The city's education department is putting out a tender for indoor drone racing clubs in its schools, and I want us to bid. They need a palm-sized FPV quadcopter with a guard, flown by radio while the pupil watches live video from its camera. It flies in gyms, so it will hit walls, nets and other craft all day. We'd build about 500 a year. The league's class is 90 mm, measured motor to motor across the middle. The whole thing, guard included, has to fit a 180 mm square storage tray and weigh no more than 60 g without its battery. The clubs buy their own 7.4 V two-cell packs, up to 30 g and about 55 x 18 x 13 mm. Pick the plug and they'll match it.

With the heaviest pack on, it should still pull at least twice its own weight. The guard should survive a 30 N knock wherever it lands. Good pilots will want to race without the guard, so it must come off by hand. A teacher has to be able to change propellers and broken guard parts at the side of the hall without soldering. The department also wants the wearing parts available for five years.

The lowest compliant bid wins, so aim for 140 euros in parts and labour, without the pack. Remember we're a small model-aircraft workshop. We have no dust extraction for cutting carbon fibre, and our little moulding press doesn't reliably fill walls much under 1 mm.

**Design reasoning**

## What has to fly, and what has to survive

I size for the limits: 60 g plus a 30 g pack is 90 g, or 0.88 N. Hover takes 0.22 N per rotor, and twice the weight takes 0.44 N. For the structure I allow 1.2 N of thrust per rotor.

Thrust hardly loads an arm. 1.2 N at 31 mm from the arm's root, where a stack screw's hole leaves about 10.3 x 2 mm, gives 37 / 6.9 = 5.4 MPa. The 30 N knock governs the frame.

## One ring or four ducts

The 90 mm class puts each rotor 45 mm from the centre and 63.6 mm from its neighbours. Propellers of 51 mm leave 12.6 mm between discs.

| Choice | Taken | Alternative, and why it loses |
|---|---|---|
| Guard | one flat ring on four posts | Four ducts 10 mm deep with 1 mm walls weigh about the same (4 x π x 58 x 10 x 1.2 mg = 8.7 g), but need another mould |
| Frame | flat sheet pieces that hook together | A moulded frame needs a large mould, paid off over only 500 a year |
| Plate and posts | 2 mm phenolic laminate | Carbon can't be cut here; aluminium doubles the weight and conducts under bare boards |
| Speed controllers | one on each arm | A single board in the stack sits outside the propellers' wash, and one fault costs all four |
| Motors | own metalwork round a bought stator and bought magnets | A complete bought motor saves work, but ties bearings and shafts to one model's life |

The price aim decides the first two rows. The propellers are the only pieces we mould.

## Keeping the ring off the blades

The ring is a rounded square, 120.6 mm across its inside flats. The flats pass 28.5 mm from each rotor axis, which leaves 3 mm to the blade tips. The tips turn just below the ring, so a wall meets the ring first. A slack net can still bulge in to the blades: we have to try the halls' nets, and ask the department to tension them if they catch. Lobes for the posts bring the overall size to 160 mm.

The strip is 2.5 mm wide and 2 mm thick. Treated as a simple beam 106 mm long between posts, a 30 N knock at mid side gives 30 x 106 / 4 = 795 N mm, over 2.08 mm³: 382 MPa. 7075-T6 yields at about 500 MPa. The strip springs in by 30 x 106³ / (48 x 71,000 x 2.6) = 4 mm at mid side, where no blade passes, and by about 2.3 mm beside the tips. Phenolic would need a strip about 4.5 mm wide and would weigh nearly the same, but it snaps beside the propellers where aluminium bends.

Elastic bands hold the ring down on the posts, so it lifts off by hand.

## Posts that the motors lock

Each post is a flat plate on edge. It runs under its arm, then sweeps up outside the propeller. A foot under the motor carries the craft on the floor. Two hooks enter slots in the arm and slide 2.1 mm outward over the plate. The motor then goes down behind the outer hook's heel, with 0.1 mm of play. A flat on the motor base takes the inward push, and the post needs no screws of its own.

The motor's four M2 screws sit at 45 degrees to the arm, so their heads pass either side of the post with 0.4 mm to spare.

The post is where the knock bites. If one post takes all 30 N, its lever is 21.3 mm and its section at the arm's end is 5 x 2 mm: 639 / 8.33 = 77 MPa. The arms are 13 mm wide, which leaves 10.5 mm of plate beside the inner slot: 534 / 7.0 = 76 MPa. Phenolic breaks at roughly 100 to 150 MPa, depending on grade. Posts 4 mm deep would see 117 MPa, and arms 11 mm wide 94 MPa, with little or no margin. Sideways at a lobe, 30 N on one post would give 30 x 20 / 3.33 = 180 MPa at the arm's end. The ring passes some load to the other posts; how much has to be worked out and tested, and if it's less than half, the posts must be deeper.

## Thrust, torque and current

| Per rotor | Needed for twice the weight | Available |
|---|---|---|
| Speed | 36,000 rpm, for a thrust coefficient of about 0.15 | 59,200 rpm unloaded |
| Shaft power | 0.44^1.5 / 0.07 = 4.2 W ideal; 8.3 W at half efficiency | 26 W motor set |
| Torque | 8.3 W / 3,770 rad/s = 2.2 mN m | 4.2 at 3.5 A, 7.1 at 6 A |

The propeller pushes onto a 1.5 mm shaft, with no screws. The shaft runs in two 1.5 x 4 x 2 mm ball bearings. A collar above and an E-clip below set 0.1 mm of end play. Lift pulls the shaft up, so the clip and its washer carry it into the lower bearing.

Four motors draw 14 A steadily and 24 A in a burst. An XT30 plug carries 15 and 30 A.

## Stack, camera and pack

Four nylon M3 screws on a 20 mm square carry the flight controller and the camera mount. O-rings on both sides of the controller shield its gyro from vibration and keep the nuts from loosening. The camera, transmitter and aerial are one bought unit, tilted up 20 degrees.

The pack goes underneath, because the camera needs the top. It bears on a 2 mm rubber pad, just thicker than the 1.8 mm screw heads beside it, and a rubber ring straps it on.

Three leads run from each speed controller to the flight controller, and three from each motor to its speed controller. The motor leads are left slack, so a motor can lift for a post change. No lead crosses a moving joint.

## How the pieces are made

| Piece | Material | Process, and what it asks |
|---|---|---|
| X plate, guard posts | phenolic laminate | milled from 2 mm sheet, whose dust also harms lungs, so we need a vacuum at the cutter first; inside corners of slots and hooks are drilled |
| Guard ring | aluminium 7075-T6 | milled, slots first while the sheet backs the strip; tumbled, because elastics bear on the edges; anodised |
| Motor base, bell | aluminium 6061-T6 | turned, with fits that must align cut in one chucking; then milled and anodised |
| Flux ring | steel 11SMnPb30 | turned from tube, blackened |
| Shaft | stainless steel 420 | turned, hardened, ground |
| Propellers, two hands | polycarbonate | moulded; blades about 1.2 mm thick to fill, but 0.5 mm at the trailing edge and 0.7 mm between bore and hub holes: if trial shots fall short there, the edge must be thicker and the holes go; bore reamed |
| Camera mount | PA12 | sintered from powder; no mould for 500 a year |
| Flight and speed controllers | FR4 | etched and reflowed in panels |
| Tapes, grip pad | foam, rubber | cut from sheet |

Stators, magnets, bearings, clips, washers, O-rings, fasteners, receiver, camera unit, elastics, strap, fuse and plug are bought.

## Building and mending it

1. Build and balance the rotors, then close the motors with their clips.
2. Hook the posts into the plate and screw the motors down, which locks them.
3. Fit the stack screws, pad and strap; tape down the speed controllers and receiver.
4. Solder the leads, close the stack and push in the camera.
5. Lay on the ring, stretch on the elastics and press on the propellers, with a fork under each can to spare the bearings.

A propeller pulls off upward with the ring in place. The tightest hub takes about 19 x π x 1.5 x 3.5 x 0.3 = 94 N, which the lower bearing shouldn't carry, so the box needs a thin fork to lever it off the bell. A post needs all four elastics, the ring and its motor's four screws off.

## Check against the brief

| Target | Verdict |
|---|---|
| 90 mm class | met: 90 mm |
| 180 mm tray | met: 160 mm over the lobes, which leaves 10 mm a side for moving the ring out |
| 60 g without pack | to be weighed: I aimed for 45 g, but the pieces add up to about 56 (frame and guard 18, motors 15, propellers 5, electronics 11, the rest 7), wires and solder add 1 or 2, and moving the ring and posts out adds about 1, which makes 59 |
| 7.4 V pack, 30 g, 55 x 18 x 13 mm | met: pad, pack and strap take 16.5 of the feet's 18 mm, and the pack's corners reach 29 mm out, where the posts start at 32.5 |
| Pull twice the weight | to be tested; torque and speed suffice on paper |
| 30 N knock anywhere on the guard | missed; the ring stays below yield on paper, and a post below its breaking stress unless pushed sideways, but the two together may bend in as far as the blades; tests must show how far ring and posts have to move out, and the hooks need wider necks for a knock on a foot |
| Guard off by hand | met for the ring; the posts stay on unless the motor screws come out; may they stay for racing? |
| Propellers and guard parts changed without soldering | met, given the fork for the hubs; the inner hook's back is rounded to 2 mm, so a post passes the speed controller's edge by over 0.4 mm on its way out, where a 1 mm radius would leave less than 0.1 mm |
| Wearing parts for five years | met for propellers, guard parts, bearings, clips and bands, which are made here or standard sizes; the camera unit is one supplier's model, so we lay in spares with each year's order, and its mount, which needs no mould, can be redrawn for a successor |
| 500 a year | not shown: two moulds and general machines suffice, but 2,000 motors with 24,000 glued magnets need their hours counted |
| 140 euros | not costed; sheet frame, few moulds and a bought camera unit serve it, the motors' handwork doesn't; parts and labour must be priced before we bid |

Weak spots:

- The ring protects against walls, not against fingers from above or below. The controllers are set to cut all four motors when a rotor is blocked or the craft lies overturned after a crash, and a dummy finger must show how much that spares. The 2 g left won't carry grilles, so a card in the box bars everyone from inside the nets while the motors are armed.
- Without feet the craft would land on its pack, and a crushed pack can burn. The posts' feet reach 18 mm below the plate, past pad, pack and strap: 2 + 13 + 1.5 = 16.5 mm. The ring keeps walls off them, but 30 N sideways at a foot's tip would put about 30 x 18 / 4.0 = 135 MPa into the necks of the post's hooks, where the drilled corners leave 6 x 2 mm in all. The outer neck, nearest the foot, would see more than that, so most grades won't stand it, and the necks must be widened before release. A snapped foot means a new post. If the posts must come off for racing, the arms need the feet instead.
- A split hub can throw its propeller. Gripping along 2 mm, the tightest hub would hold about 34 MPa at its bore, more than polycarbonate likes for long. The bore grips along 3.5 mm, which allows an easier press of 34 x 2 / 3.5 = 19 MPa. Propellers are wear parts, and a crazed hub means a new one. A spin test must show that the loosest hub still grips.
- The speed controllers rely on the wash, so the card also forbids running them hard without propellers.
- The plug is the only hard cut by hand. A short can set the pack alight, so a 20 A fuse sits on the flight controller, right behind the plus lead. At three quarters of its rating it carries 15 A, enough for the steady 14 A, and a burst of 24 A is only a fifth over it for seconds. The leads between plug and fuse have only their silicone to protect them, and a blown fuse is a job for the workshop.

The move of ring and posts and the wider necks are not in the model that follows. They and the answer on racing hold up its release, and both changes must fit into the 2 g left.

design.py (build123d, millimetres) builds the pieces and their assembly, and ends with product, the parts list, where each made piece names the folder of its shop programs. Its other words: bodies: what moves as one, the first standing still; joins: how the copies of a body hold; joints: a tree, each at 0 in the pose drawn; flexible: thin and springy; cables: drawn only; order: each copy with the way it comes from, and how far; show: about six seconds of the product at work; in_place: wound, tied or threaded where it sits; yearly: how many are made in a year; spec: the ratings, loads, sizes and flows of such a product; drives: what moves each axis; tools: tool points with their payload; balances: it walks, flies, swims or balances. Part 1 of 2:

FILE: design.py
"""90 mm brushless FPV quadcopter with a guard ring."""
import math

from build123d import *


# Layout. The arms lie along x and y; the stack and the camera have axes of their own: forward, left, up.
ARM = 45                      # centre to rotor axis
HEADING = 225                 # forward, between two arms
SHEET = 2
KEEL = 4                      # underside of the plate
DECK = KEEL + SHEET           # top of the plate
FLOOR = KEEL - 18             # the feet reach past grip pad, battery and strap, 16.5 in all
# name: direction of the arm, sense seen from above (1 is anticlockwise), angle of a blade, angle of a bell spoke
ROTORS = {"front right": (180, 1, -4, 18), "front left": (270, -1, 209, 24), "rear left": (0, 1, 298, 40), "rear right": (90, -1, 275, 22)}

# X plate
ARM_W, PAD_W, ARM_END, CENTRE_W = 13, 12, 56.5, 27.4
PAD_FROM, PAD_TO, ROOT_R, BLEND_R = 40, 45, 8, 20         # full width past the inner slot
HOOK_W, HOOK_END, HOOK_R = 4.6, 17, 1.2                   # hooks for the battery strap
NOTCH_D, NOTCH_X, NOTCH_Y = 2, 2.8, 14.3
STACK, STACK_HOLE = 20, 3.2                               # 20 x 20 M3 micro stack
FOOT_PCD, FOOT_HOLE, CLIP_HOLE = 9, 2.2, 4                # 11xx motor foot, 4 x M2 on a 9 mm circle
WINDOW_X, WINDOW_L, WINDOW_W = 8.5, 10, 4                 # lightening slots under the stack
SLOT_W, RELIEF_D, RELIEF_IN = SHEET + 0.1, 1.1, 0.35      # slots for 2 mm sheet, with drilled corners

# Guard post: x from the centre, z from 4 under the plate. It slides outward under two lips; the motor then stands behind its heel and locks it.
STOP_X, STOP_PLAY = 3.9, 0.1  # the flat on the motor base, from the rotor axis
HEEL_X, HEEL_H = ARM + STOP_X + STOP_PLAY, 1.2            # under the bell
# each hook: inner and outer face of its neck, height over the deck
TABS = [(36.3, 39.3, 2.2), (HEEL_X, 52.8, 1.7)]
TAB_X, TAB_LIP, TAB_PLAY, LIP_R = 51.8, 2, 0.1, 0.3       # the outer hook rises from its heel at TAB_X
LIP_Z = KEEL + SLOT_W         # underside of a hook's lip
RING_Z = 21.8                 # underside of the ring
PEG_IN, PEG_OUT, POST_H, TIP_W = 75, 78.3, 32.5, 1.9
NIB_X, NIB_H = 73.6, 1.6      # carries the ring, and hooks the elastic
POST_FOOT = [(43, -0.4, 3), (46.5, FLOOR, 1), (50.5, FLOOR, 1), (52, -1, 3)]   # between the heads of the motor screws
POST_BELLY = [(32.5, 2.6, 0.6), *POST_FOOT, (60, -1, 30), (74, 3.2, 12), (PEG_OUT, RING_Z - 1, 8)]   # 5 deep at the arm's end
POST_BACK = [(74.6, 19.2, 0.9), (71, 7.8, 8), (ARM_END + 2, KEEL, 10)]

RING_FLATS, RING_W, RING_R = 120.6, 2.5, 27.5             # inside
LOBE_X, LOBE_R, LOBE_BLEND = 75, 5, 4
BAND_D = 1.3

# Motor 1103, 8000 rpm per volt: z from the deck
CAN_D, CAN_Z, CAN_H = 13.5, 4, 3.6
CAN_BORE = 12.3                                           # a wall of 0.6 carries the magnets' flux under 1.7 T
LUG_D, LUG_H, LUG_BLEND, STOP_BLEND, FOOT_THREAD = 3.4, 2, 2.5, 1.3, 2
BOSS_D, TUBE_H, TUBE_BORE = 6, 8.2, 3.4
BEARING_D, BEARING_W, SHAFT_D = 4, 2, 1.5                 # 681XZZ
BALL_D, BALL_PCD = 0.7, 2.6
BEARING_SEAT = BEARING_D - 0.01                           # N7
STATOR_D, STATOR_BORE, STATOR_Z, STATOR_H, TEETH = 11, 5, 4.1, 3, 9
YOKE_D, SHOE_T, TOOTH_W, SLOT_GAP = 6.3, 0.5, 1, 0.8
COIL_W, COIL_END = 2.1, 0.7
POLES, AIR_GAP, MAGNET_ARC = 12, 0.15, 23
BOND = 0.04                                               # on the diameter of a bonded seat
BELL_BORE, JOURNAL_D = SHAFT_D - 0.02, SHAFT_D - 0.01      # pressed into the bell; slides through the bearings
COMB_H, COMB_PLAY = 0.8, 1                                # teeth on the bell space the magnets, within so many degrees
BELL_RIM_Z, BELL_RIM_D, BELL_KNEE_Z, BELL_KNEE_D = 8.3, 12.4, 9.4, 10.6
BELL_NECK_Z, BELL_HUB_D, SEAT_Z = 10.4, 5, 11
SPIGOT_H, RECESS_D, ROOF_D, ROOF_Z = 0.5, 11.4, 10, 8.5
SPOKES, SPOKE_W, VENT_IN_D, VENT_OUT_D, VENT_R = 4, 1.2, 5.4, 11.6, 0.6
WASHER_D, WASHER_T = 2.3, 0.3                             # the shaft's collar is as wide: both bear on inner rings only
GROOVE_D, GROOVE_W, CLIP_D, CLIP_T = 1.2, 0.4, 3.25, 0.3  # DIN 6799 1.2
SHAFT_FOOT, SHAFT_TOP, SHAFT_EDGE = -1.7, 16, 0.15
LEAD_IN, BELL_LEAD_IN = 0.1, 0.2
MOTOR_SCREW_L, BUTTON_HEAD_D, BUTTON_HEAD_H = 4, 3.5, 1.3

# Propeller 2 inch, three blades: z from the seat
PROP_D, BLADES, TIP_R, TIP_SPAN = 51, 3, 2.8, 11.2
HUB_D, HUB_H, HUB_EDGE, HUB_HOLE, HUB_HOLE_PITCH = 9.5, 4, 0.4, 2, 5
DRAFT = 1
PROP_BORE, PROP_LAND, PROP_MOUTH = SHAFT_D - 0.017, 3.5, 1.9  # a long land, reamed H7, grips the 1.5 shaft over a tapered mouth
# The face pitch is 43 outside mid span, and 2.4 inch with the camber; further in, the hub's height limits the angle.
# along the blade: x, leading edge y, trailing edge y, height at mid chord, pitch angle, camber, thickness
BLADE_ROWS = [(2.5, 2.4, -2.6, 1.9, 26, 0.1, 1.5), (5, 3.9, -4.2, 2.1, 24, 0.3, 1.4), (8, 5, -5.2, 2.4, 23, 0.5, 1.3), (12, 5.4, -5.4, 2.5, 23, 0.6, 1.25),
              (16, 5.5, -5.3, 2.4, 22, 0.6, 1.25), (21, 5.5, -5.2, 2.2, 18, 0.6, 1.2), (26.5, 5.3, -5.1, 2.2, 14.5, 0.6, 1.15)]   # 11% thick, as the melt needs a wall of 1
# the aerofoil from its trailing edge to its round nose: place across, share of the thickness; it tapers late, to the mould's land of 0.5
BLADE_SECTION = [(-1, 0.4), (-0.92, 0.68), (-0.75, 0.88), (-0.4, 0.98), (0, 1), (0.4, 1), (0.75, 0.92), (0.93, 0.62), (1, 0)]

# Speed controller: x outward along the arm, from the board's middle
ESC_X, ESC_L, ESC_W, ESC_T, ESC_R = 26, 17, 11, 0.8, 0.5
ESC_PAD_X, ESC_PAD_PITCH = 7.2, 3.65
TAPE_X, TAPE_L, TAPE_W, TAPE_T = 24.8, 12, 10, 2
ESC_Z = DECK + TAPE_T

# Stack
SPACER_AF, SPACER_H = 5, 4
ORING_BORE, ORING_CORD, ORING_SET = 3, 1.5, 1.2           # the nuts squeeze them by a fifth, which also locks the nuts
FC_W, FC_T, FC_R = 27, 1, 3.5
FC_Z = DECK + SPACER_H + ORING_SET
FC_PAD_X, FC_PAD_Y = 12.05, {"GND": 5.45, "SIGNAL": 3.3, "VBAT": 1.15}   # three pads for each speed controller; plus and minus are never neighbours
FC_LEAD_X, FC_LEAD_Y, FC_LEAD_HOLE = -8.2, 2.5, 1.8       # the battery lead is soldered through the board
FUSE_AT, FUSE_L, FUSE_W, FUSE_T = (-4, FC_LEAD_Y), 3.2, 1.6, 0.9   # under the board, right behind the plus lead
FC_FEED, FC_FEED_HOLE = {"+5V": (-5.4, -12.3), "GND": (-5.4, -10.9)}, 0.6   # the camera's supply
PIN_ROWS, PIN_PITCH, PINS, PIN_HOLE = (12.1, 9.56), 2.54, 5, 1
MOUNT_Z, MOUNT_T = FC_Z + FC_T + ORING_SET, 1.6
NUT_AF, NUT_H, STACK_THREAD = 5.5, 2.4, 3
STACK_SCREW_L = MOUNT_Z + MOUNT_T + NUT_H - KEEL
PAN_HEAD_D, PAN_HEAD_H = 5.6, 1.8                         # ISO 1580, lower than the grip pad
RX_L, RX_W, RX_T, RX_TAPE_T = 10, 15, 2.2, 0.5
RX_Z = DECK + RX_TAPE_T + RX_T / 2
GRIP_L, GRIP_W, GRIP_T = 27, 11, 2
STRAP_D = 1.5
PLUG_L, PLUG_W, PLUG_H, PLUG_PITCH, PLUG_PIN = 10.7, 10.2, 5.2, 5, 2   # XT30
PLUG_AT, PLUG_WALL, PLUG_MOUTH, SLEEVE_D, SLEEVE_L, LEAD_D = (26, 11), 0.5, 6, 3.2, 3.5, 2.3

# Camera and its mount: x along the lens, from the face of the front board
CAM_X, CAM_Z, CAM_TILT = 0.8, 23.3, 20
CAM_W, CAM_TOP, CAM_FOOT, CAM_BOARD, CAM_DEPTH = 14, 6.5, -5.5, 0.8, 4.4
HEADER_W, HEADER_H = 2, 7.5
CAM_CHIPS = [*[(y, 5.6) for y in (-1.8, -0.4, 1, 3.6, 5.4)], (2.3, 5), (5.8, 2.8), (5.8, 4.2), (-5.6, 2.8)]   # on the front board: y, z
CAM_PADS = [*[(y, -4.9) for y in (-1.5, 0.2, 1.9, 3.6)], (5.2, 1.7), (6.3, 1.7), (-6.2, 1.7)]
HOLDER_W, HOLDER_L, LENS_D, LENS_L, GLASS_D = 8.6, 2.2, 10, 8, 4.2
BUTTON_X, BUTTON_Y = (-1.8, -5.4), 4.8
AERIAL_Y, BOOT_TOP, AERIAL_FOOT, AERIAL_LEAN = -2.3, (-1.6, 18.3), (-6.4, 29), 35
CUFF_D, CUFF_H = 4.2, 2
MOUNT_ARM_W, MOUNT_CENTRE, MOUNT_R = 6.2, 17, 4
CHEEK_T, CHEEK_TOP, FINGER_FRONT, FINGER_BACK, FRONT_GAP, BACK_GAP = 1.3, 24.2, 1.6, 1.5, 10, 12
CROWN_H, CROWN_R, VAULT_H, RAMP = 1, 11.2, 1.2, 2         # the middle arches over the board's parts, which stay 1 clear
CAM_PLAY, MOUTH, MOUTH_H = 0.2, 0.8, 2                    # the pocket's play, and its lead-in all round
RIB_CRUSH, FOOT_RIB_H, SIDE_RIB_H = 0.05, 2.5, 4.5        # sharp ribs take up that play
SHIELD_T, SHIELD_W, SHIELD_Z = 1.4, 5.6, (-3, 5)          # the radio's shield
CATCH_W, CATCH_ROOT, CATCH_TIP, BARB, BARB_H = 5.6, 2, 1.1, 0.4, 2   # snaps over the shield, and lets go to a pull
PRELOAD = 0.3                                             # the barb's slope presses the camera forward and down

PITCH = {2: 0.4, 3: 0.5}      # metric coarse
UP = (Align.CENTER, Align.CENTER, Align.MIN)
DOWN = (Align.CENTER, Align.CENTER, Align.MAX)
STAND = Pos(0, 0, -FLOOR)     # lifts the craft onto its feet
BODY = STAND * Rot(0, 0, HEADING)
CAMERA = Pos(CAM_X, 0, CAM_Z) * Rot(0, -CAM_TILT, 0)
STACK_R = STACK / math.sqrt(2)


def turned(x, y, angle):
    a = math.radians(angle)
    return x * math.cos(a) - y * math.sin(a), x * math.sin(a) + y * math.cos(a)


def outline(corners):
    """A face through the corners (x, y, radius)."""
    with BuildSketch() as sketch:
        Polygon(*[c[:2] for c in corners], align=None)
        for x, y, radius in corners:
            if radius:
                fillet(sketch.vertices().sort_by_distance((x, y, 0))[0], radius)
    face = sketch.face()
    return face if face.normal_at().Z > 0 else -face


def cross(half_arm):
    """The corners of four like arms, from those on one side of the arm along +x."""
    arm = [(x, -y, r) for x, y, r in half_arm] + half_arm[::-1]
    return [(*turned(x, y, a), r) for a in range(0, 360, 90) for x, y, r in arm]


def slot_reliefs(x0, x1):
    return [(x, side * (SLOT_W / 2 - RELIEF_IN)) for x in (x0 + RELIEF_IN, x1 - RELIEF_IN) for side in (1, -1)]


def relieved_slots(spans):
    """Slots for the posts on all four arms, with drilled corners."""
    with BuildSketch() as sketch:
        with PolarLocations(0, 4):
            for x0, x1 in spans:
                with Locations(((x0 + x1) / 2, 0)):
                    Rectangle(x1 - x0, SLOT_W)
                with Locations(*slot_reliefs(x0, x1)):
                    Circle(RELIEF_D / 2)
    return sketch.sketch


def cord(points, d):
    """A closed round cord through the points."""
    path = Edge.make_spline([Vector(p) for p in points], periodic=True)
    with BuildPart() as part:
        for half in (path.trim(0, 0.5), path.trim(0.5, 1)):
            with BuildSketch(Plane(half @ 0, z_dir=half % 0)):
                Circle(d / 2)
            sweep(path=half)
    return part.part


# ---- Frame and guard

TAB_SLOTS = [(TABS[0][0] - TAB_LIP - 2 * TAB_PLAY, TABS[0][1]), (ARM, TABS[1][1])]   # the outer slot opens into the clip's hole
PEG_SLOT = (PEG_IN - TAB_PLAY, PEG_OUT + TAB_PLAY)
# inside corners of a post, each with the way that leads out of the laminate
POST_CORNERS = [*[c for back, neck, _ in TABS for c in ((neck, KEEL, 1, 1), (neck, LIP_Z, 1, -1), (back, KEEL, -1, 1))], (PEG_IN, RING_Z, -1, 1)]
POST_RELIEFS = [(x + dx * RELIEF_IN, z + dz * RELIEF_IN) for x, z, dx, dz in POST_CORNERS]


def plate_outline():
    root = CENTRE_W / math.sqrt(2) - ARM_W / 2
    with BuildSketch() as sketch:
        add(outline(cross([(root, ARM_W / 2, ROOT_R), (PAD_FROM, ARM_W / 2, BLEND_R), (PAD_TO, PAD_W / 2, BLEND_R), (ARM_END, PAD_W / 2, PAD_W / 2 - 0.2)])))
        with Locations(Rot(0, 0, HEADING)):
            RectangleRounded(HOOK_W, 2 * HOOK_END, HOOK_R)
            with GridLocations(2 * NOTCH_X, 2 * NOTCH_Y, 2, 2):
                Circle(NOTCH_D / 2, mode=Mode.SUBTRACT)
    return sketch.sketch


def plate_windows():
    with BuildSketch() as sketch:
        with PolarLocations(WINDOW_X, 2, HEADING):
            SlotOverall(WINDOW_L, WINDOW_W, rotation=90)
    return sketch.sketch


def make_x_plate():
    with BuildPart() as part:
        extrude(plate_outline(), SHEET)
        extrude(plate_windows(), SHEET, mode=Mode.SUBTRACT)
        extrude(relieved_slots(TAB_SLOTS), SHEET, mode=Mode.SUBTRACT)
        with PolarLocations(STACK_R, 4):
            Hole(STACK_HOLE / 2)
        with PolarLocations(ARM, 4):
            Hole(CLIP_HOLE / 2)
            with PolarLocations(FOOT_PCD / 2, 4, 45):
                Hole(FOOT_HOLE / 2)
    return part.part


def post_outline():
    inner, outer = ([(neck, KEEL, 0), (neck, LIP_Z, 0), (neck + TAB_LIP, LIP_Z, LIP_R), (neck + TAB_LIP, DECK + height, 1)] for _, neck, height in TABS)
    (back, _, inner_h), (_, _, outer_h) = TABS
    heel = [(TAB_X, DECK + outer_h, 0.6), (TAB_X - 1, DECK + HEEL_H, 0.8), (HEEL_X, DECK + HEEL_H, 0.3), (HEEL_X, KEEL, 0)]
    hooks = [*outer, *heel, *inner, (back, DECK + inner_h, 2), (back, KEEL, 0)]   # the round back passes the speed controller
    peg = [(PEG_OUT, RING_Z + SHEET, 0), (PEG_IN + TIP_W - 0.1, POST_H, 0.9), (PEG_IN, POST_H, 0.9), (PEG_IN, RING_Z, 0)]
    nib = [(NIB_X, RING_Z, 0.3), (NIB_X, RING_Z - NIB_H, 0.4)]
    return outline([*POST_BELLY, *peg, *nib, *POST_BACK, *hooks, (POST_BELLY[0][0], KEEL, 0.3)])


def make_guard_post():
    with BuildPart() as part:
        extrude(post_outline(), SHEET)
        with Locations(*POST_RELIEFS):
            Hole(RELIEF_D / 2)
    return part.part


def ring_outline():
    with BuildSketch() as sketch:
        RectangleRounded(RING_FLATS + 2 * RING_W, RING_FLATS + 2 * RING_W, RING_R + RING_W, rotation=45)
        with PolarLocations(LOBE_X, 4):
            Circle(LOBE_R)
        fillet([v for v in sketch.vertices() if 1 < min(abs(v.X), abs(v.Y)) < LOBE_R + 0.1], LOBE_BLEND)
        RectangleRounded(RING_FLATS, RING_FLATS, RING_R, rotation=45, mode=Mode.SUBTRACT)
    return sketch.sketch


def make_guard_ring():
    with BuildPart() as part:
        extrude(ring_outline(), SHEET)
        extrude(relieved_slots([PEG_SLOT]), SHEET, mode=Mode.SUBTRACT)
    return part.part


def make_guard_elastic():
    """Behind the post above the ring, round the lobe, and behind the post again under the nib."""
    over = SHEET + BAND_D / 2 - 0.1
    side = [(-0.3, 1.5, over), (1.4, 3.4, over), (2.8, 4.6, over - 0.4), (3.2, 4.8, SHEET / 2), (2.6, 4.4, -0.5), (0.7, 2.6, -1.9), (-0.6, 1.4, -2.7)]
    return cord([(-0.6, 0, over), *side, (-1, 0, -2.9), *[(x, -y, z) for x, y, z in side[::-1]]], BAND_D)


# ---- Motor

def foot_outline():
    """Four lugs, and between the outer two the flat that stops the guard post."""
    with BuildSketch() as sketch:
        for angle in (45, 135):
            SlotCenterToCenter(FOOT_PCD, LUG_D, rotation=angle)
        Polygon((0, 0), (STOP_X, -STOP_X), (STOP_X, STOP_X), align=None)
        fillet(sketch.vertices().sort_by_distance((0, 0, 0))[:3], LUG_BLEND)
        fillet(sketch.vertices().sort_by_distance((STOP_X, 0, 0))[:2], STOP_BLEND)
    return sketch.sketch


def make_motor_base():
    with BuildPart() as part:
        extrude(foot_outline(), LUG_H)
        Cylinder(BOSS_D / 2, STATOR_Z, align=UP)
        Cylinder((STATOR_BORE - BOND) / 2, TUBE_H, align=UP)
        Hole(TUBE_BORE / 2)
        with Locations((0, 0, 0), (0, 0, TUBE_H - BEARING_W)):
            Cylinder(BEARING_SEAT / 2, BEARING_W, align=UP, mode=Mode.SUBTRACT)
        rims = part.edges().filter_by(GeomType.CIRCLE).group_by(Axis.Z)
        chamfer([*rims[-1], rims[0].sort_by(lambda e: abs(e.radius - BEARING_SEAT / 2))[0]], LEAD_IN)
        with PolarLocations(FOOT_PCD / 2, 4, 45):
            Hole(FOOT_THREAD / 2)
    return part.part


def make_stator_core():
    with BuildPart() as part:
        with BuildSketch():
            Circle(STATOR_D / 2)
            Circle(STATOR_D / 2 - SHOE_T, mode=Mode.SUBTRACT)
            with PolarLocations(STATOR_D / 2, TEETH, 180 / TEETH):
                Rectangle(4 * SHOE_T, SLOT_GAP, mode=Mode.SUBTRACT)
            with PolarLocations(0, TEETH):
                Rectangle((STATOR_D - SHOE_T) / 2, TOOTH_W, align=(Align.MIN, Align.CENTER))
            Circle(YOKE_D / 2)
            Circle(STATOR_BORE / 2, mode=Mode.SUBTRACT)
        extrude(amount=STATOR_H)
        chamfer(part.edges().filter_by(GeomType.CIRCLE).group_by(SortBy.RADIUS)[0], LEAD_IN)
    return part.part


def make_stator_winding():
    first, last = YOKE_D / 2 + 0.05, STATOR_D / 2 - SHOE_T - 0.15
    with BuildPart() as part:
        for k in range(TEETH):
            across = Plane.YZ.rotated((0, 0, k * 360 / TEETH)).offset(first)
            with BuildSketch(across):
                with Locations((0, STATOR_H / 2)):
                    RectangleRounded(COIL_W, STATOR_H + 2 * COIL_END, 0.9)
                    Rectangle(TOOTH_W, STATOR_H, mode=Mode.SUBTRACT)
            extrude(amount=last - first)
        with BuildSketch(Plane.XY.offset(-0.1)):   # the wires that link the coils
            Circle(first + 0.5)
            Circle(first + 0.2, mode=Mode.SUBTRACT)
        extrude(amount=-0.3)
    return part.part


def make_bearing_outer():
    with BuildPart() as part:
        Cylinder(BEARING_D / 2, BEARING_W, align=UP)
        chamfer(part.edges().filter_by(GeomType.CIRCLE), LEAD_IN)
        Hole(WASHER_D / 2 + 0.05)
        with Locations((0, 0, 0), (0, 0, BEARING_W)):   # the shields lie below the faces
            Cylinder(TUBE_BORE / 2, 0.2, mode=Mode.SUBTRACT)
        with Locations((0, 0, BEARING_W / 2)):
            Torus(BALL_PCD / 2, BALL_D / 2)
    return part.part


def make_bearing_inner():
    with BuildPart() as part:
        Cylinder(WASHER_D / 2, BEARING_W, align=UP)
        Hole(SHAFT_D / 2)
        chamfer(part.edges().filter_by(GeomType.CIRCLE).group_by(SortBy.RADIUS)[0], LEAD_IN)
        with Locations((0, 0, BEARING_W / 2)):   # raceway
            Torus(BALL_PCD / 2, BALL_D / 2 + 0.01, mode=Mode.SUBTRACT)
    return part.part


def make_flux_ring():
    with BuildPart() as part:
        Cylinder(CAN_D / 2, CAN_H, align=UP)
        Hole(CAN_BORE / 2)
        chamfer(part.edges().filter_by(GeomType.CIRCLE).group_by(SortBy.RADIUS)[0].sort_by(Axis.Z)[-1], LEAD_IN)
    return part.part


def make_magnet():
    inside, outside = STATOR_D / 2 + AIR_GAP, (CAN_BORE - BOND) / 2
    with BuildPart() as part:
        with BuildSketch(Plane.XZ):
            with Locations((inside, 0)):
                Rectangle(outside - inside, STATOR_H, align=Align.MIN)
        revolve(axis=Axis.Z, revolution_arc=MAGNET_ARC)
    return part.part


RIM_Z = CAN_Z + CAN_H
COMB_Z = RIM_Z - SPIGOT_H - COMB_H
BELL_TOP = [(BELL_HUB_D / 2, SEAT_Z), (BELL_HUB_D / 2, BELL_NECK_Z), (BELL_KNEE_D / 2, BELL_KNEE_Z), (BELL_RIM_D / 2, BELL_RIM_Z), (CAN_D / 2, BELL_RIM_Z)]
BELL_SPIGOT = [((CAN_BORE - BOND) / 2, COMB_Z), ((CAN_BORE - BOND) / 2, RIM_Z), (CAN_D / 2, RIM_Z)]
BELL_RECESS = [(RECESS_D / 2, COMB_Z), (RECESS_D / 2, ROOF_Z - (RECESS_D - ROOF_D) / 2), (ROOF_D / 2, ROOF_Z)]
MAGNET_POCKET = [(ROOF_D / 2, -COMB_PLAY / 2), (CAN_D / 2 + 1, -COMB_PLAY / 2), (CAN_D / 2 + 1, MAGNET_ARC + COMB_PLAY / 2), (ROOF_D / 2, MAGNET_ARC + COMB_PLAY / 2)]   # radius, angle


def bell_vents():
    with BuildSketch() as sketch:
        Circle(VENT_OUT_D / 2)
        Circle(VENT_IN_D / 2, mode=Mode.SUBTRACT)
        with PolarLocations(CAN_D / 4, SPOKES):
            Rectangle(CAN_D / 2, SPOKE_W, mode=Mode.SUBTRACT)
        fillet([v for v in sketch.vertices() if min(abs(v.X), abs(v.Y)) > SPOKE_W / 4], VENT_R)
    return sketch.sketch


def make_bell():
    bore = [(BELL_BORE / 2 + BELL_LEAD_IN, ROOF_Z), (BELL_BORE / 2, ROOF_Z + BELL_LEAD_IN), (BELL_BORE / 2, SEAT_Z)]
    with BuildPart() as part:
        with BuildSketch(Plane.XZ):
            Polygon(*BELL_TOP, *BELL_SPIGOT[::-1], *BELL_RECESS, *bore, align=None)
        revolve(axis=Axis.Z)
        extrude(bell_vents(), SEAT_Z, mode=Mode.SUBTRACT)
        with BuildSketch(Plane.XY.offset(COMB_Z)):   # a pocket for the end of each magnet
            with PolarLocations(0, POLES):
                Polygon(*[turned(r, 0, a) for r, a in MAGNET_POCKET], align=None)
        extrude(amount=COMB_H, mode=Mode.SUBTRACT)
    return part.part


def make_shaft():
    """A stepped ground pin. The bell is pressed down to its collar, which with the clip's groove sets the end play of 0.1."""
    with BuildPart() as part:
        for d, foot, top in ((JOURNAL_D, SHAFT_FOOT, TUBE_H), (WASHER_D, TUBE_H, ROOF_Z), (SHAFT_D, ROOF_Z, SHAFT_TOP)):
            with Locations((0, 0, foot)):
                Cylinder(d / 2, top - foot, align=UP)
        rims = part.edges().filter_by(GeomType.CIRCLE).sort_by(Axis.Z)
        chamfer([rims[0], rims[-1]], SHAFT_EDGE)
        with BuildSketch(Plane.XY.offset(-WASHER_T)):
            Circle(SHAFT_D)
            Circle(GROOVE_D / 2, mode=Mode.SUBTRACT)
        extrude(amount=-GROOVE_W, mode=Mode.SUBTRACT)
    return part.part


def make_washer():
    with BuildPart() as part:
        Cylinder(WASHER_D / 2, WASHER_T, align=UP)
        Hole(SHAFT_D / 2 + 0.025)
    return part.part


def make_e_clip():
    with BuildPart() as part:
        with BuildSketch():
            Circle(CLIP_D / 2)
            Circle(GROOVE_D / 2, mode=Mode.SUBTRACT)
            Polygon((0, -0.5), (0.4, -0.5), (CLIP_D / 2, -0.9), (CLIP_D / 2, 0.9), (0.4, 0.5), (0, 0.5), align=None, mode=Mode.SUBTRACT)
        extrude(amount=CLIP_T)
    return part.part


def make_motor_screw():
    with BuildPart() as part:
        with BuildSketch(Plane.XZ):
            with BuildLine():
                r, tip = FOOT_THREAD / 2, -MOTOR_SCREW_L
                edge = Polyline((0.9, BUTTON_HEAD_H), (0, BUTTON_HEAD_H), (0, tip), (r - 0.2, tip), (r, tip + 0.2), (r, 0), (BUTTON_HEAD_D / 2, 0), (BUTTON_HEAD_D / 2, 0.25))
                RadiusArc(edge @ 0, edge @ 1, 2)
            make_face()
        revolve(axis=Axis.Z)
        with BuildSketch(Plane.XY.offset(BUTTON_HEAD_H)):
            RegularPolygon(0.65, 6, major_radius=False)
        extrude(amount=-0.8, mode=Mode.SUBTRACT)
    return part.part


# ---- Propeller

def blade_point(row, hand, place, share=0):
    """A point of a row: across it from -1 (trailing edge) to 1 (nose), and over its mean line by a share of half the thickness."""
    x, lead, trail, height, pitch, camber, thickness = row
    across = place * (lead - trail) / 2
    return x, hand * ((lead + trail) / 2 + across), height + across * math.tan(math.radians(pitch)) + camber * (1 - place * place) + share * thickness / 2


def blade(hand):
    with BuildSketch() as plan:
        Rectangle(PROP_D, TIP_SPAN, align=(Align.MIN, Align.CENTER))
        Circle(PROP_D / 2, mode=Mode.INTERSECT)
        fillet([v for v in plan.vertices() if v.X > PROP_D / 4 and abs(v.Y) > 1], TIP_R)
    sections = []
    for row in BLADE_ROWS:
        back = [blade_point(row, hand, place, share) for place, share in BLADE_SECTION]
        face = [blade_point(row, hand, place, -share) for place, share in BLADE_SECTION[-2::-1]]
        with BuildLine() as section:
            Spline(*back, *face)
            Line(face[-1], back[0])
        sections.append(Face(section.wire()))
    with BuildPart() as part:
        loft(sections)
        extrude(plan.sketch, 2 * HUB_H, both=True, mode=Mode.INTERSECT)
    return part.part


def propeller(hand):
    one, waist = blade(hand), HUB_D / 2
    end = waist - HUB_H / 2 * math.tan(math.radians(DRAFT))
    with BuildPart() as part:
        with BuildSketch(Plane.XZ.rotated((0, 0, 180 / BLADES))):
            add(outline([(0, 0, 0), (end, 0, HUB_EDGE), (waist, HUB_H / 2, 0), (end, HUB_H, HUB_EDGE), (0, HUB_H, 0)]))
        revolve(axis=Axis.Z)
        with PolarLocations(0, BLADES):
            add(one)
        Hole(PROP_BORE / 2)
        Cone(PROP_MOUTH / 2, PROP_BORE / 2, HUB_H - PROP_LAND, align=UP, mode=Mode.SUBTRACT)
        with PolarLocations(HUB_HOLE_PITCH / 2, 2):
            Cone(HUB_HOLE / 2, HUB_HOLE / 2 + HUB_H * math.tan(math.radians(DRAFT / 2)), HUB_H, align=UP, mode=Mode.SUBTRACT)
    return part.part


def make_propeller_ccw():
    return propeller(1)


def make_propeller_cw():
    return propeller(-1)


# ---- Boards and stack

def slab(length, width, thickness, radius):
    with BuildPart() as part:
        with BuildSketch():
            RectangleRounded(length, width, radius)
        extrude(amount=thickness)
    return part.part


def make_speed_controller():
    return slab(ESC_L, ESC_W, ESC_T, ESC_R)


def make_foam_tape():
    return slab(TAPE_L, TAPE_W, TAPE_T, 0.5)


def make_receiver_tape():
    return slab(RX_L, RX_W, RX_TAPE_T, 0.5)


def make_grip_pad():
    return slab(GRIP_L, GRIP_W, GRIP_T, 0.5)


def make_receiver():
    return slab(RX_L, RX_W, RX_T, 1)


def make_fuse():
    return slab(FUSE_L, FUSE_W, FUSE_T, 0.1)


def pin(row, k):
    """A pin hole of the flight controller, counted from the front."""
    return ((PINS - 1) / 2 - k) * PIN_PITCH, PIN_ROWS[row]


def make_flight_controller():
    with BuildPart() as part:
        add(slab(FC_W, FC_W, FC_T, FC_R))
        with GridLocations(STACK, STACK, 2, 2):
            Hole(STACK_HOLE / 2)
        with Locations(*[pin(row, k) for row in (0, 1) for k in range(PINS)]):
            Hole(PIN_HOLE / 2)
        with Locations((FC_LEAD_X, FC_LEAD_Y), (FC_LEAD_X, -FC_LEAD_Y)):
            Hole(FC_LEAD_HOLE / 2)
        with Locations(*FC_FEED.values()):
            Hole(FC_FEED_HOLE / 2)
    return part.part


def hexagon(across_flats, height):
    with BuildPart() as part:
        with BuildSketch():
            RegularPolygon(across_flats / 2, 6, major_radius=False)
        extrude(amount=height)
        with BuildSketch(Plane.XZ):
            r, edge = across_flats / 2 - 0.1, 0.4
            Polygon((STACK_THREAD / 2, 0), (r, 0), (r + 2 * edge, edge), (r + 2 * edge, height - edge), (r, height), (STACK_THREAD / 2, height), align=None)
        revolve(axis=Axis.Z, mode=Mode.INTERSECT)
    return part.part


def make_stack_nut():
    return hexagon(NUT_AF, NUT_H)


def make_stack_spacer():
    return hexagon(SPACER_AF, SPACER_H)


def make_stack_screw():
    with BuildPart() as part:
        Cylinder(PAN_HEAD_D / 2, PAN_HEAD_H, align=UP)
        fillet(part.edges().sort_by(Axis.Z)[-1], PAN_HEAD_H / 2)
        Cylinder(STACK_THREAD / 2, STACK_SCREW_L, align=DOWN)
        chamfer(part.edges().sort_by(Axis.Z)[0], 0.3)
        with Locations((0, 0, PAN_HEAD_H)):
            Box(PAN_HEAD_D, 0.8, 0.7, align=DOWN, mode=Mode.SUBTRACT)
    return part.part


def make_o_ring():
    with BuildPart() as part:
        Torus((ORING_BORE + ORING_CORD) / 2, ORING_CORD / 2)
    return part.part


def make_battery_strap():
    """Over each hook of the plate, down through its notches, and twice across the grip pad; z from the plate's underside."""
    over, under = SHEET + STRAP_D / 2 - 0.1, -GRIP_T - STRAP_D / 2 + 0.1
    quarter = [(2, 13, over), (NOTCH_X, NOTCH_Y - 0.1, over - 0.8), (NOTCH_X, NOTCH_Y, 0.2), (NOTCH_X, 12.6, -1), (NOTCH_X, GRIP_W / 2, under)]
    half = [(0, 12.4, over), *quarter, (NOTCH_X, 0, under), *[(x, -y, z) for x, y, z in quarter[::-1]]]
    return cord([*half, *[(-x, -y, z) for x, y, z in half]], STRAP_D)


def make_power_plug():
    """Two pins in a shroud whose one round side stops a reversed pack; sleeves cover the solder cups."""
    def shroud(inset):
        w, h = PLUG_W / 2 - inset, PLUG_H / 2 - inset
        return outline([(-w, -h, 0.4), (w, -h, h - 0.4), (w, h, h - 0.4), (-w, h, 0.4)])

    shell, mouth = shroud(0), shroud(PLUG_WALL)
    rear = Plane((0, 0, PLUG_H / 2), x_dir=(0, 1, 0), z_dir=(1, 0, 0))
    with BuildPart() as part:
        extrude(rear * shell, PLUG_L)
        extrude(rear.offset(PLUG_L) * mouth, -PLUG_MOUTH, mode=Mode.SUBTRACT)
        for d, length in ((PLUG_PIN, PLUG_L - 1), (SLEEVE_D, -SLEEVE_L)):
            with BuildSketch(rear):
                with GridLocations(PLUG_PITCH, 0, 2, 1):
                    Circle(d / 2)
            extrude(amount=length)
    return part.part


# ---- Camera

def crush_rib(height):
    """A sharp rib that stands along z on a wall at x = 0, and runs out at its top."""
    proud = CAM_PLAY + RIB_CRUSH
    with BuildPart() as part:
        for z, tip in ((0, proud), (height - 1, proud), (height, 0)):
            with BuildSketch(Plane.XY.offset(z)):
                Polygon((tip, 0), (tip - 0.4, 0.4), (tip - 0.4, -0.4), align=None)
        loft(ruled=True)
    return part.part


def make_camera_mount():
    root, end = MOUNT_CENTRE / math.sqrt(2) - MOUNT_ARM_W / 2, STACK_R + MOUNT_ARM_W / 2
    seat, tall, tilt = Pos(0, 0, -MOUNT_Z) * CAMERA, 40, math.radians(CAM_TILT)
    face, ledge, foot = -CAM_DEPTH - SHIELD_T, SHIELD_Z[1], CAM_FOOT - MOUNT_T
    deep, wide = CAM_DEPTH + CAM_PLAY, CAM_W + 2 * CAM_PLAY
    foot_rib, side_rib = crush_rib(FOOT_RIB_H), crush_rib(SIDE_RIB_H)
    with BuildPart() as cradle:
        with Locations(seat * Pos(FINGER_FRONT, 0, 0)):
            Box(FINGER_FRONT + deep + FINGER_BACK, wide + 2 * CHEEK_T, tall, align=(Align.MAX, Align.CENTER, Align.CENTER))
        Box(tall, tall, CHEEK_TOP - MOUNT_Z, align=UP, mode=Mode.INTERSECT)
        fillet([edge for edge in cradle.edges() if edge.center().Z > MOUNT_T], 0.5)
        for z, more in ((CHEEK_TOP - 1.5 * MOUTH_H, -MOUTH / 2), (CHEEK_TOP, MOUTH)):
            with BuildSketch(Plane.XY.offset(z - MOUNT_Z)):
                with Locations((CAM_X - deep / 2 / math.cos(tilt) - (z - CAM_Z) * math.tan(tilt), 0)):
                    Rectangle((deep + 2 * more) / math.cos(tilt), wide + more)
        loft(mode=Mode.SUBTRACT)
        with Locations(seat * Pos(0, 0, CAM_FOOT)):
            Box(deep, wide, tall, align=(Align.MAX, Align.CENTER, Align.MIN), mode=Mode.SUBTRACT)
            Box(tall, FRONT_GAP, tall, align=UP, mode=Mode.SUBTRACT)
            Box(tall, BACK_GAP, tall, align=(Align.MAX, Align.CENTER, Align.MIN), mode=Mode.SUBTRACT)
            for side in (1, -1):
                with Locations((-deep, side * (BACK_GAP + CAM_W) / 4, 0)):
                    add(foot_rib)
                with Locations(Pos(-CAM_BOARD / 2, side * wide / 2, 0) * Rot(0, 0, -side * 90)):
                    add(side_rib)
        with Locations(seat * Pos(-deep, 0, 0)):   # frees the catch down to the plate
            Box(tall, CATCH_W + 1.4, tall, align=(Align.MAX, Align.CENTER, Align.CENTER), mode=Mode.SUBTRACT)
        with BuildSketch(Plane(seat * Plane.XZ.location)):
            leaf, reach = face - CAM_PLAY, PRELOAD + BARB
            Polygon((leaf - CATCH_ROOT, foot), (leaf, foot), (leaf, ledge - PRELOAD - CAM_PLAY), (face + reach, ledge + BARB), (face - reach, ledge + BARB_H),
                    (leaf - CATCH_TIP, ledge + BARB_H), align=None)
        extrude(amount=CATCH_W / 2, both=True)
    with BuildPart() as part:
        with BuildSketch():
            add(outline(cross([(root, MOUNT_ARM_W / 2, MOUNT_R), (end, MOUNT_ARM_W / 2, MOUNT_ARM_W / 2 - 0.1)])), rotation=45)
        extrude(amount=MOUNT_T + CROWN_H)
        with BuildSketch(Plane.XZ):   # the four feet, which the nuts hold
            add(outline([(CROWN_R, MOUNT_T, 0), (tall, MOUNT_T, 0), (tall, MOUNT_T + 2 * CROWN_H, 0), (CROWN_R - 2 * RAMP, MOUNT_T + 2 * CROWN_H, 0)]))
        revolve(axis=Axis.Z, mode=Mode.SUBTRACT)
        add(cradle.part)
        Cone(STACK_R - MOUNT_ARM_W / 2, STACK_R - MOUNT_ARM_W / 2 - RAMP, VAULT_H, align=UP, mode=Mode.SUBTRACT)
        with GridLocations(STACK, STACK, 2, 2):
            Hole(STACK_HOLE / 2)
    return part.part


def make_camera_boards():
    """The sensor board, and the transmitter board behind it on a pin header."""
    behind = (Align.MAX, Align.CENTER, Align.MIN)
    with BuildPart() as part:
        with Locations((0, 0, CAM_FOOT), (CAM_BOARD - CAM_DEPTH, 0, CAM_FOOT)):
            Box(CAM_BOARD, CAM_W, CAM_TOP - CAM_FOOT, align=behind)
        with Locations((0, 0, CAM_FOOT)):
            Box(CAM_DEPTH, CAM_W, 2.5, align=behind)
        with Locations((-CAM_DEPTH, 0, SHIELD_Z[0])):
            Box(SHIELD_T, SHIELD_W, SHIELD_Z[1] - SHIELD_Z[0], align=behind)
        with Locations((0, CAM_W / 2 - HEADER_W / 2 - 0.3, CAM_FOOT)):
            Box(CAM_DEPTH, HEADER_W, HEADER_H, align=behind)
        with Locations(*[(0, y, z) for y, z in CAM_CHIPS]):
            Box(0.5, 1, 0.7, align=(Align.MIN, Align.CENTER, Align.CENTER))
        with BuildSketch(Plane.YZ):
            with Locations(*CAM_PADS):
                Circle(0.4)
        extrude(amount=0.2)
    return part.part


def make_camera_lens():
    with BuildPart() as part:
        with BuildSketch(Plane.YZ):
            RectangleRounded(HOLDER_W, HOLDER_W, 0.6)
            with Locations((-2, HOLDER_W / 2)):   # the holder's screw ear
                Circle(0.9)
            with Locations((-4.9, 4.9)):          # the choke beside it
                RectangleRounded(2.4, 2.2, 0.4)
        extrude(amount=HOLDER_L)
        with BuildSketch():
            rim, neck = LENS_D / 2, 3.5
            Polygon((HOLDER_L, 0), (HOLDER_L, 4.2), (4, 4.2), (4, neck), (4.9, neck), (5.4, rim), (LENS_L - 0.3, rim), (LENS_L, rim - 0.3), (LENS_L, rim - 0.8),
                    (LENS_L - 0.5, rim - 1), (LENS_L - 0.7, 2.8), (LENS_L - 1.2, GLASS_D / 2), (LENS_L - 1.6, GLASS_D / 2), (LENS_L - 1.6, 0), align=None)
        revolve(axis=Axis.X)
    return part.part


def make_camera_glass():
    with BuildPart() as part:
        with BuildSketch():
            with BuildLine():
                edge = Polyline((LENS_L - 0.6, 0), (LENS_L - 1.6, 0), (LENS_L - 1.6, GLASS_D / 2), (LENS_L - 1.2, GLASS_D / 2))
                RadiusArc(edge @ 1, edge @ 0, 4)
            make_face()
        revolve(axis=Axis.X)
    return part.part


def make_camera_switch():
    with BuildPart() as part:
        Box(2, 3.6, 2.4, align=DOWN)
    return part.part


def make_camera_button():
    with BuildPart() as part:
        Box(1.1, 2, 1.1, align=UP)
        fillet(part.edges().group_by(Axis.Z)[-1], 0.2)
    return part.part


def make_aerial_boot():
    """Heat-shrink over the aerial's foot, from the transmitter board upward."""
    x, z = BOOT_TOP
    with BuildPart() as part:
        for at, height, half_x, half_y in ((-4, CAM_TOP, 1.9, 3.6), (-3.4, 9.5, 2.5, 3.9), (-2.7, 12.5, 2.3, 3), (-2.1, 14.7, 2, 2.2), (x, z - CUFF_H, 1.8, 1.9)):
            with BuildSketch(Plane.XY.offset(height)):
                with Locations((at, 0)):
                    Ellipse(half_x, half_y)
        loft()
        with Locations((x, 0, z)):   # its cuff under the ferrule
            Cylinder(CUFF_D / 2, CUFF_H, align=DOWN)
        fillet(part.edges().group_by(Axis.Z)[-1].sort_by(SortBy.LENGTH)[-1], 0.25)
    return part.part


def make_aerial_ferrule():
    with BuildPart() as part:
        Cylinder(1.8, 2.8, align=UP)
        fillet(part.edges().sort_by(Axis.Z)[-1], 1.5)
    return part.part


def make_video_aerial():
    """A sleeve dipole for 5.8 GHz on its coaxial stem."""
    (x, z), (foot_x, foot_z) = BOOT_TOP, AERIAL_FOOT
    whip = Plane((foot_x, 0, foot_z), x_dir=(0, 1, 0), z_dir=Vector(0, 0, 1).rotate(Axis.Y, -AERIAL_LEAN))
    with BuildPart() as part:
        with BuildSketch(Plane(whip.origin, x_dir=whip.x_dir, z_dir=-whip.y_dir)):
            add(outline([(0, 0, 0), (1.4, 0, 0.3), (1.5, 1.6, 0.8), (2.2, 2.4, 0.8), (2.2, 8.6, 1.5), (1.6, 9.8, 1.5), (1.55, 23, 0), (1.2, 23, 0), (1.2, 21, 0), (0, 21, 0)]))
        revolve(axis=Axis(whip.origin, whip.z_dir))
        with BuildLine():
            stem = Spline((x - 2.3, 0, z + 0.2), whip.origin + whip.z_dir, tangents=[(0, 0, 1), whip.z_dir])
        with BuildSketch(Plane(stem @ 0, z_dir=stem % 0)):
            Circle(0.5)
        sweep()
    return part.part

# ---- Places

ARMS = [STAND * Rot(0, 0, arm) for arm, *_ in ROTORS.values()]
MOTORS = [arm * Pos(ARM, 0, DECK) for arm in ARMS]
BELLS = [Pos(motor.position) * Rot(0, 0, spoke) for motor, (*_, spoke) in zip(MOTORS, ROTORS.values())]
PROPS = {hand: [Pos(motor.position) * Pos(0, 0, SEAT_Z) * Rot(0, 0, angle) for motor, (_, sense, angle, _) in zip(MOTORS, ROTORS.values()) if sense == hand] for hand in (1, -1)}
BEARING_Z = (0, TUBE_H - BEARING_W)
STACK_POSTS = [arm * Pos(STACK_R, 0, 0) for arm in ARMS]
CAMERA_AT = BODY * CAMERA
FLIP = Rot(180, 0, 0)

if __name__ == "__main__":
    post, elastic, base, core, winding = make_guard_post(), make_guard_elastic(), make_motor_base(), make_stator_core(), make_stator_winding()
    outer, inner, ring, magnet, bell, shaft = make_bearing_outer(), make_bearing_inner(), make_flux_ring(), make_magnet(), make_bell(), make_shaft()
    washer, clip, motor_screw, ccw, cw = make_washer(), make_e_clip(), make_motor_screw(), make_propeller_ccw(), make_propeller_cw()
    tape, esc, stack_screw, spacer, o_ring, nut = make_foam_tape(), make_speed_controller(), make_stack_screw(), make_stack_spacer(), make_o_ring(), make_stack_nut()
    switch, button = make_camera_switch(), make_camera_button()
    assembly = Compound(children=[
        STAND * Pos(0, 0, KEEL) * make_x_plate(),  # X plate-1
        *[arm * Pos(0, SHEET / 2, 0) * Rot(90, 0, 0) * post for arm in ARMS],  # Guard post
        STAND * Pos(0, 0, RING_Z) * make_guard_ring(),  # Guard ring-1
        *[arm * Pos(PEG_IN, 0, RING_Z) * elastic for arm in ARMS],  # Guard elastic
        *[at * base for at in MOTORS],  # Motor base
        *[at * Pos(0, 0, STATOR_Z) * core for at in MOTORS],  # Stator core
        *[at * Pos(0, 0, STATOR_Z) * winding for at in MOTORS],  # Stator winding
        *[at * Pos(0, 0, z) * outer for at in MOTORS for z in BEARING_Z],  # Bearing outer ring
        *[at * Pos(0, 0, z) * inner for at in MOTORS for z in BEARING_Z],  # Bearing inner ring
        *[at * Pos(0, 0, CAN_Z) * ring for at in BELLS],  # Flux ring
        *[at * Pos(0, 0, STATOR_Z) * Rot(0, 0, k * 360 / POLES) * magnet for at in BELLS for k in range(POLES)],  # Magnet
        *[at * bell for at in BELLS],  # Bell
        *[at * shaft for at in MOTORS],  # Shaft
        *[at * Pos(0, 0, -WASHER_T) * washer for at in MOTORS],  # Washer
        *[at * Pos(0, 0, -WASHER_T - GROOVE_W + 0.05) * clip for at in MOTORS],  # E-clip
        *[at * Rot(0, 0, a) * Pos(FOOT_PCD / 2, 0, -SHEET) * FLIP * motor_screw for at in MOTORS for a in range(45, 360, 90)],  # Motor screw
        *[at * ccw for at in PROPS[1]],  # Propeller CCW
        *[at * cw for at in PROPS[-1]],  # Propeller CW
        *[arm * Pos(TAPE_X, 0, DECK) * tape for arm in ARMS],  # Foam tape
        *[arm * Pos(ESC_X, 0, ESC_Z) * esc for arm in ARMS],  # Speed controller
        *[at * Pos(0, 0, KEEL) * FLIP * stack_screw for at in STACK_POSTS],  # Stack screw
        *[at * Pos(0, 0, DECK) * Rot(0, 0, 30) * spacer for at in STACK_POSTS],  # Stack spacer
        *[at * Pos(0, 0, z - ORING_SET / 2) * o_ring for z in (FC_Z, MOUNT_Z) for at in STACK_POSTS],  # O-ring
        *[at * Pos(0, 0, MOUNT_Z + MOUNT_T) * Rot(0, 0, 30) * nut for at in STACK_POSTS],  # Stack nut
        BODY * Pos(0, 0, DECK) * make_receiver_tape(),  # Receiver tape-1
        BODY * Pos(0, 0, DECK + RX_TAPE_T) * make_receiver(),  # Receiver-1
        BODY * Pos(0, 0, FC_Z) * make_flight_controller(),  # Flight controller-1
        BODY * Pos(*FUSE_AT, FC_Z - FUSE_T) * make_fuse(),  # Fuse-1
        BODY * Pos(0, 0, MOUNT_Z) * make_camera_mount(),  # Camera mount-1
        CAMERA_AT * make_camera_boards(),  # Camera boards-1
        CAMERA_AT * make_camera_lens(),  # Camera lens-1
        CAMERA_AT * make_camera_glass(),  # Camera glass-1
        *[CAMERA_AT * Pos(x, BUTTON_Y, CAM_TOP) * switch for x in BUTTON_X],  # Camera switch
        *[CAMERA_AT * Pos(x, BUTTON_Y, CAM_TOP) * button for x in BUTTON_X],  # Camera button
        CAMERA_AT * Pos(0, AERIAL_Y, 0) * make_aerial_boot(),  # Aerial boot-1
        CAMERA_AT * Pos(BOOT_TOP[0], AERIAL_Y, BOOT_TOP[1]) * make_aerial_ferrule(),  # Aerial ferrule-1
        CAMERA_AT * Pos(0, AERIAL_Y, 0) * make_video_aerial(),  # Video aerial-1
        BODY * Pos(0, 0, KEEL - GRIP_T) * make_grip_pad(),  # Grip pad-1
        BODY * Pos(0, 0, KEEL) * make_battery_strap(),  # Battery strap-1
        STAND * Pos(*PLUG_AT, FLOOR) * make_power_plug(),  # Power plug-1
    ])


# ---- Wiring

def way(place, *stations):
    """Stations (point, direction) of a lead, carried from a place of the frame to the product's axes."""
    turn = Rot(place.orientation)
    return [["frame", list((place * Pos(point)).position), list((turn * Pos(Vector(direction).normalized())).position)] for point, direction in stations]


def phase_leads(arm):
    """The motor's leads keep their slack: the middle one loops over its pad, and the outer two bow out beside the arm."""
    start, under, pad, top = ARM - 4, DECK + STATOR_Z - COIL_END - 0.5, ESC_X + ESC_PAD_X, ESC_Z + ESC_T + 0.5
    middle = way(arm, ((start, 0, under), (-1, 0, 0)), ((37.2, 0.3, 9.6), (-1, 0.2, 0.7)), ((33.4, 1.8, 13.4), (-1, 0.1, 0.15)), ((31.1, 1.2, 11.4), (0, -0.4, -1)), ((pad, 0, top), (1, -0.2, 0)))
    sides = [way(arm, ((start, s * 1.3, under), (-0.5, s * 0.8, -0.1)), ((38.8, s * 5.2, 8.2), (-0.6, s * 0.8, -0.1)), ((35.6, s * 6.1, 9), (-0.9, -s * 0.4, 0.3)),
                 ((pad, s * ESC_PAD_PITCH, top), (-0.6, -s * 0.8, 0))) for s in (1, -1)]
    return [{"d": 1, "finish": "black rubber", "through": through} for through in (middle, *sides)]


ESC_INPUTS = {"VBAT": ESC_PAD_PITCH, "SIGNAL": 0, "GND": -ESC_PAD_PITCH}
LEAD_COLOURS = {"VBAT": "#e8453a plastic", "+5V": "#e8453a plastic", "SIGNAL": "#f4f2f0 plastic", "GND": "black rubber"}
# The loops round a stack screw, by net and by the side of the arm that they start from (1: the side that they go round):
# the way each leaves its pad, its stations, and the way it lands
ESC_LOOPS = {("GND", 1): ((-0.9, 0.3, 0.3), [((16.2, 4.9, 11.6), (-0.6, 0.1, 0.8))], (-0.9, -0.1, -0.4)),
             ("GND", -1): ((0.2, 0.6, 0.8), [((19.2, 1.2, 12.4), (-0.3, 0.9, 0.2)), ((15.8, 4.7, 13.2), (-0.9, 0.3, 0))], (-0.9, -0.1, -0.3)),
             ("SIGNAL", 0): ((0, 0.9, 0.3), [((18.4, 4.3, 10.7), (-0.3, 0.9, 0)), ((15.3, 6.8, 11.5), (-0.8, 0.2, 0.6))], (-0.9, -0.2, -0.3)),
             ("VBAT", 1): ((-0.6, 0.8, 0), [((15.8, 7.6, 9.4), (-0.6, 0.7, 0.2)), ((12.4, 9.9, 11.8), (-0.7, 0, 0.7))], (-0.7, -0.6, -0.2)),
             ("VBAT", -1): ((0.4, 0.8, 0.6), [((19.8, 3.3, 10.7), (-0.3, 0.8, -0.4)), ((13.6, 9.9, 10.3), (-0.7, 0.2, 0.8))], (-0.7, -0.6, -0.2))}


def controller_pads(name):
    """Where the three leads of a rotor's speed controller land on the flight controller: net, forward, left."""
    forward, left = (1 if "front" in name else -1), (1 if "left" in name else -1)
    return [(net, forward * FC_PAD_X, left * FC_PAD_Y[net]) for net in ESC_INPUTS]


def controller_leads(name):
    direction, leads = ROTORS[name][0], []
    for net, forward, left in controller_pads(name):
        x, y = turned(forward, left, HEADING - direction)
        side = math.copysign(1, y)
        leaves, bends, lands = ESC_LOOPS[net, round(side * ESC_INPUTS[net] / ESC_PAD_PITCH)]
        loop = [((ESC_X - ESC_PAD_X, side * ESC_INPUTS[net], ESC_Z + ESC_T + 0.5), leaves), *bends, ((x, side * y, FC_Z + FC_T + 0.5), lands)]
        stations = [[(a, side * b, c) for a, b, c in station] for station in loop]
        leads.append({"d": 1, "finish": LEAD_COLOURS[net], "through": way(STAND * Rot(0, 0, direction), *stations)})
    return leads


def battery_lead(net, side, bend):
    """From under the flight controller, over the plate's rear edge, and down to the plug."""
    plug = (PLUG_AT[0] - SLEEVE_L, PLUG_AT[1] - side * PLUG_PITCH / 2, FLOOR + PLUG_H / 2)
    hole = way(BODY, ((FC_LEAD_X, side * FC_LEAD_Y, FC_Z - LEAD_D / 2), (-1, 0, -0.25)))
    return {"d": LEAD_D, "finish": LEAD_COLOURS[net], "through": hole + way(STAND, (bend, (0.8, 0.25, -0.55)), (plug, (1, 0, -0.1)))}


def camera_lead(net, bend, y):
    """Up behind the mount, to a pad on the back of the transmitter board."""
    hole = way(BODY, ((*FC_FEED[net], FC_Z + FC_T), (0, 0, 1)), (bend, (-0.15, 0.8, 0.55)))
    return {"d": 0.7, "finish": LEAD_COLOURS[net], "through": hole + way(CAMERA_AT, ((-CAM_DEPTH - 0.35, y, 0), (0.55, 0.1, 1)))}


def receiver_lead(net, k):
    """Out round the aerial's foot, and up into the outer row of pin holes."""
    start, bend = (2.6 + 0.7 * k, RX_W / 2, RX_Z), (2.1 + 0.2 * k, 13.2 + 0.85 * k, 8.6)
    return {"d": 0.6, "finish": LEAD_COLOURS[net],
            "through": way(BODY, (start, (0.3, 1, 0 if k else -0.2)), (bend, (-0.8, 0.3, 0.1 if k else 0.5)), ((*pin(0, k + 2), FC_Z), (-0.15, -0.5, 0.8)))}


def receiver_aerials():
    x, y = pin(0, 1)
    left = [((x - 1, RX_W / 2, RX_Z), (0, 1, 0)), ((x, y, FC_Z), (0, 0, 1)), ((x, y, 14), (0, 0, 1)), ((1.2, y, 22.4), (-0.5, 0, 1)), ((-6.6, y, 31.4), (-1, 0, 0.9)),
            ((-9.6, y, 41), (0, 0, 1)), ((-3, y, 55.5), (0.6, 0, 1))]
    right = [((-RX_L / 2, -4, RX_Z), (-1, -0.3, 0)), ((-10.3, -4, 8.2), (-1, 0, 0.3)), ((-14.5, -3.2, 12.1), (0, -0.1, 1)), ((-7.5, -7, 22), (0.5, -0.4, 1)), ((-6.6, -9, 28.2), (-0.3, 0, 1)),
             ((-13, -6.5, 42), (-0.3, 0, 1)), ((-17, -8, 50.5), (-0.8, -0.1, 1)), ((-31.5, -9, 53), (-1, 0.1, -0.2)), ((-41, -6, 49), (-1, 0.4, -0.5))]
    return [{"d": 0.8, "finish": "black rubber", "through": way(BODY, *left[:4])}, {"d": 1.7, "finish": "black rubber", "through": way(BODY, *left[3:5])},
            {"d": 0.4, "finish": "#f4f2f0 plastic", "through": way(BODY, *left[4:])},
            {"d": 0.8, "finish": "black rubber", "through": way(BODY, *right[:5])}, {"d": 0.4, "finish": "#f4f2f0 plastic", "through": way(BODY, *right[4:])}]


# ---- The product

def copies(piece, motor, each):
    """The copies of a piece that belong to a motor."""
    return [f"{piece}-{(motor - 1) * each + k + 1}" for k in range(each)]


def prop_of(motor):
    return f"Propeller {'CCW' if motor % 2 else 'CW'}-{(motor + 1) // 2}"


def every(piece, first=1, last=4):
    return [f"{piece}-{k}" for k in range(first, last + 1)]


def put(what, direction, travel):
    return {"put": what, "from": list(direction), "travel": travel}


def motor_joins(m):
    return [[f"Stator core-{m}", f"Motor base-{m}", "glue"], [f"Bell-{m}", f"Flux ring-{m}", "glue"], [f"Shaft-{m}", f"Bell-{m}", "press"],
            [prop_of(m), f"Shaft-{m}", "press"], [f"E-clip-{m}", f"Shaft-{m}", "snap"],
            *[[copy, f"Flux ring-{m}", "glue"] for copy in copies("Magnet", m, POLES)],
            *[[copy, f"Motor base-{m}", "press"] for copy in copies("Bearing outer ring", m, 2)]]


def arm_joins(m):
    return [[f"Foam tape-{m}", "X plate-1", "glue"], [f"Speed controller-{m}", f"Foam tape-{m}", "glue"],
            # the elastics, like the battery strap, are closed rings that are stretched on without a knot
            [f"Guard elastic-{m}", f"Guard post-{m}", "tie"], [f"Guard elastic-{m}", "Guard ring-1", "tie"]]


def motor_steps(m, outward):
    # before it is dropped in, the rotor is spun on a balancer and trimmed with a dab of putty inside the bell
    outer, inner = copies("Bearing outer ring", m, 2), copies("Bearing inner ring", m, 2)
    rotor = [{"put": [f"Bell-{m}"]}, put([f"Shaft-{m}"], BELOW, 12), put([f"Flux ring-{m}"], BELOW, 14), put(copies("Magnet", m, POLES), BELOW, 10)]
    motor = [{"put": [f"Motor base-{m}"]}, put([outer[0], inner[0]], BELOW, 5), put([outer[1], inner[1]], ABOVE, 5), put([f"Stator core-{m}", f"Stator winding-{m}"], ABOVE, 8),
             put([f"@rotor {m}"], ABOVE, 12), put([f"Washer-{m}"], BELOW, 4), put([f"E-clip-{m}"], -outward, 8)]
    return [{"group": f"rotor {m}", "steps": rotor}, {"group": f"motor {m}", "steps": motor}]


ABOVE, BELOW = Vector(0, 0, 1), Vector(0, 0, -1)
OUTWARD = [(Rot(0, 0, arm) * Pos(1, 0, 0)).position for arm, *_ in ROTORS.values()]
NUMBERS = range(1, len(ROTORS) + 1)
CAMERA_PARTS = ["Camera boards-1", "Camera lens-1", "Camera glass-1", *every("Camera switch", 1, 2), *every("Camera button", 1, 2), "Aerial boot-1", "Aerial ferrule-1", "Video aerial-1"]
CAMERA_UNIT = "FPV camera with 5.8 GHz 25 mW transmitter and dipole, 5 V 1 W"
MOTOR_SET = "frameless brushless motor set 1103 9N12P 8000 Kv 7.4 V 26 W"
BEARING = "ball bearing 681XZZ 1.5x4x2"
LAMINATE = {"material": "phenolic laminate", "finish": "#2b2b2d plastic"}
PURPLE = {"material": "aluminium 6061-T6", "finish": "#8a2a9a anodised aluminium"}
MAGENTA = {"material": "PC", "finish": "#f012c8 plastic"}
NYLON = {"material": "PA6", "finish": "black plastic"}
PACK_VOLTS, TORQUE_PER_AMPERE, STEADY_A, BURST_A, NO_LOAD_RPM = 8.4, 0.00119, 3.5, 6, 59200


def thread(male, d, length):
    return [{"male": male, "d": d, "pitch": PITCH[d], "from": [0, 0, 0], "to": [0, 0, length]}]


def throttle(seconds, *turns):
    return {"move": {name: sense * 360 * n for (name, (_, sense, *_)), n in zip(ROTORS.items(), turns)}, "seconds": seconds, "steady": True}


product = {
    "name": "90 mm FPV quadcopter with guard ring",
    "yearly": 500,
    "pieces": {
        "X plate": {"folder": "x_plate", **LAMINATE},
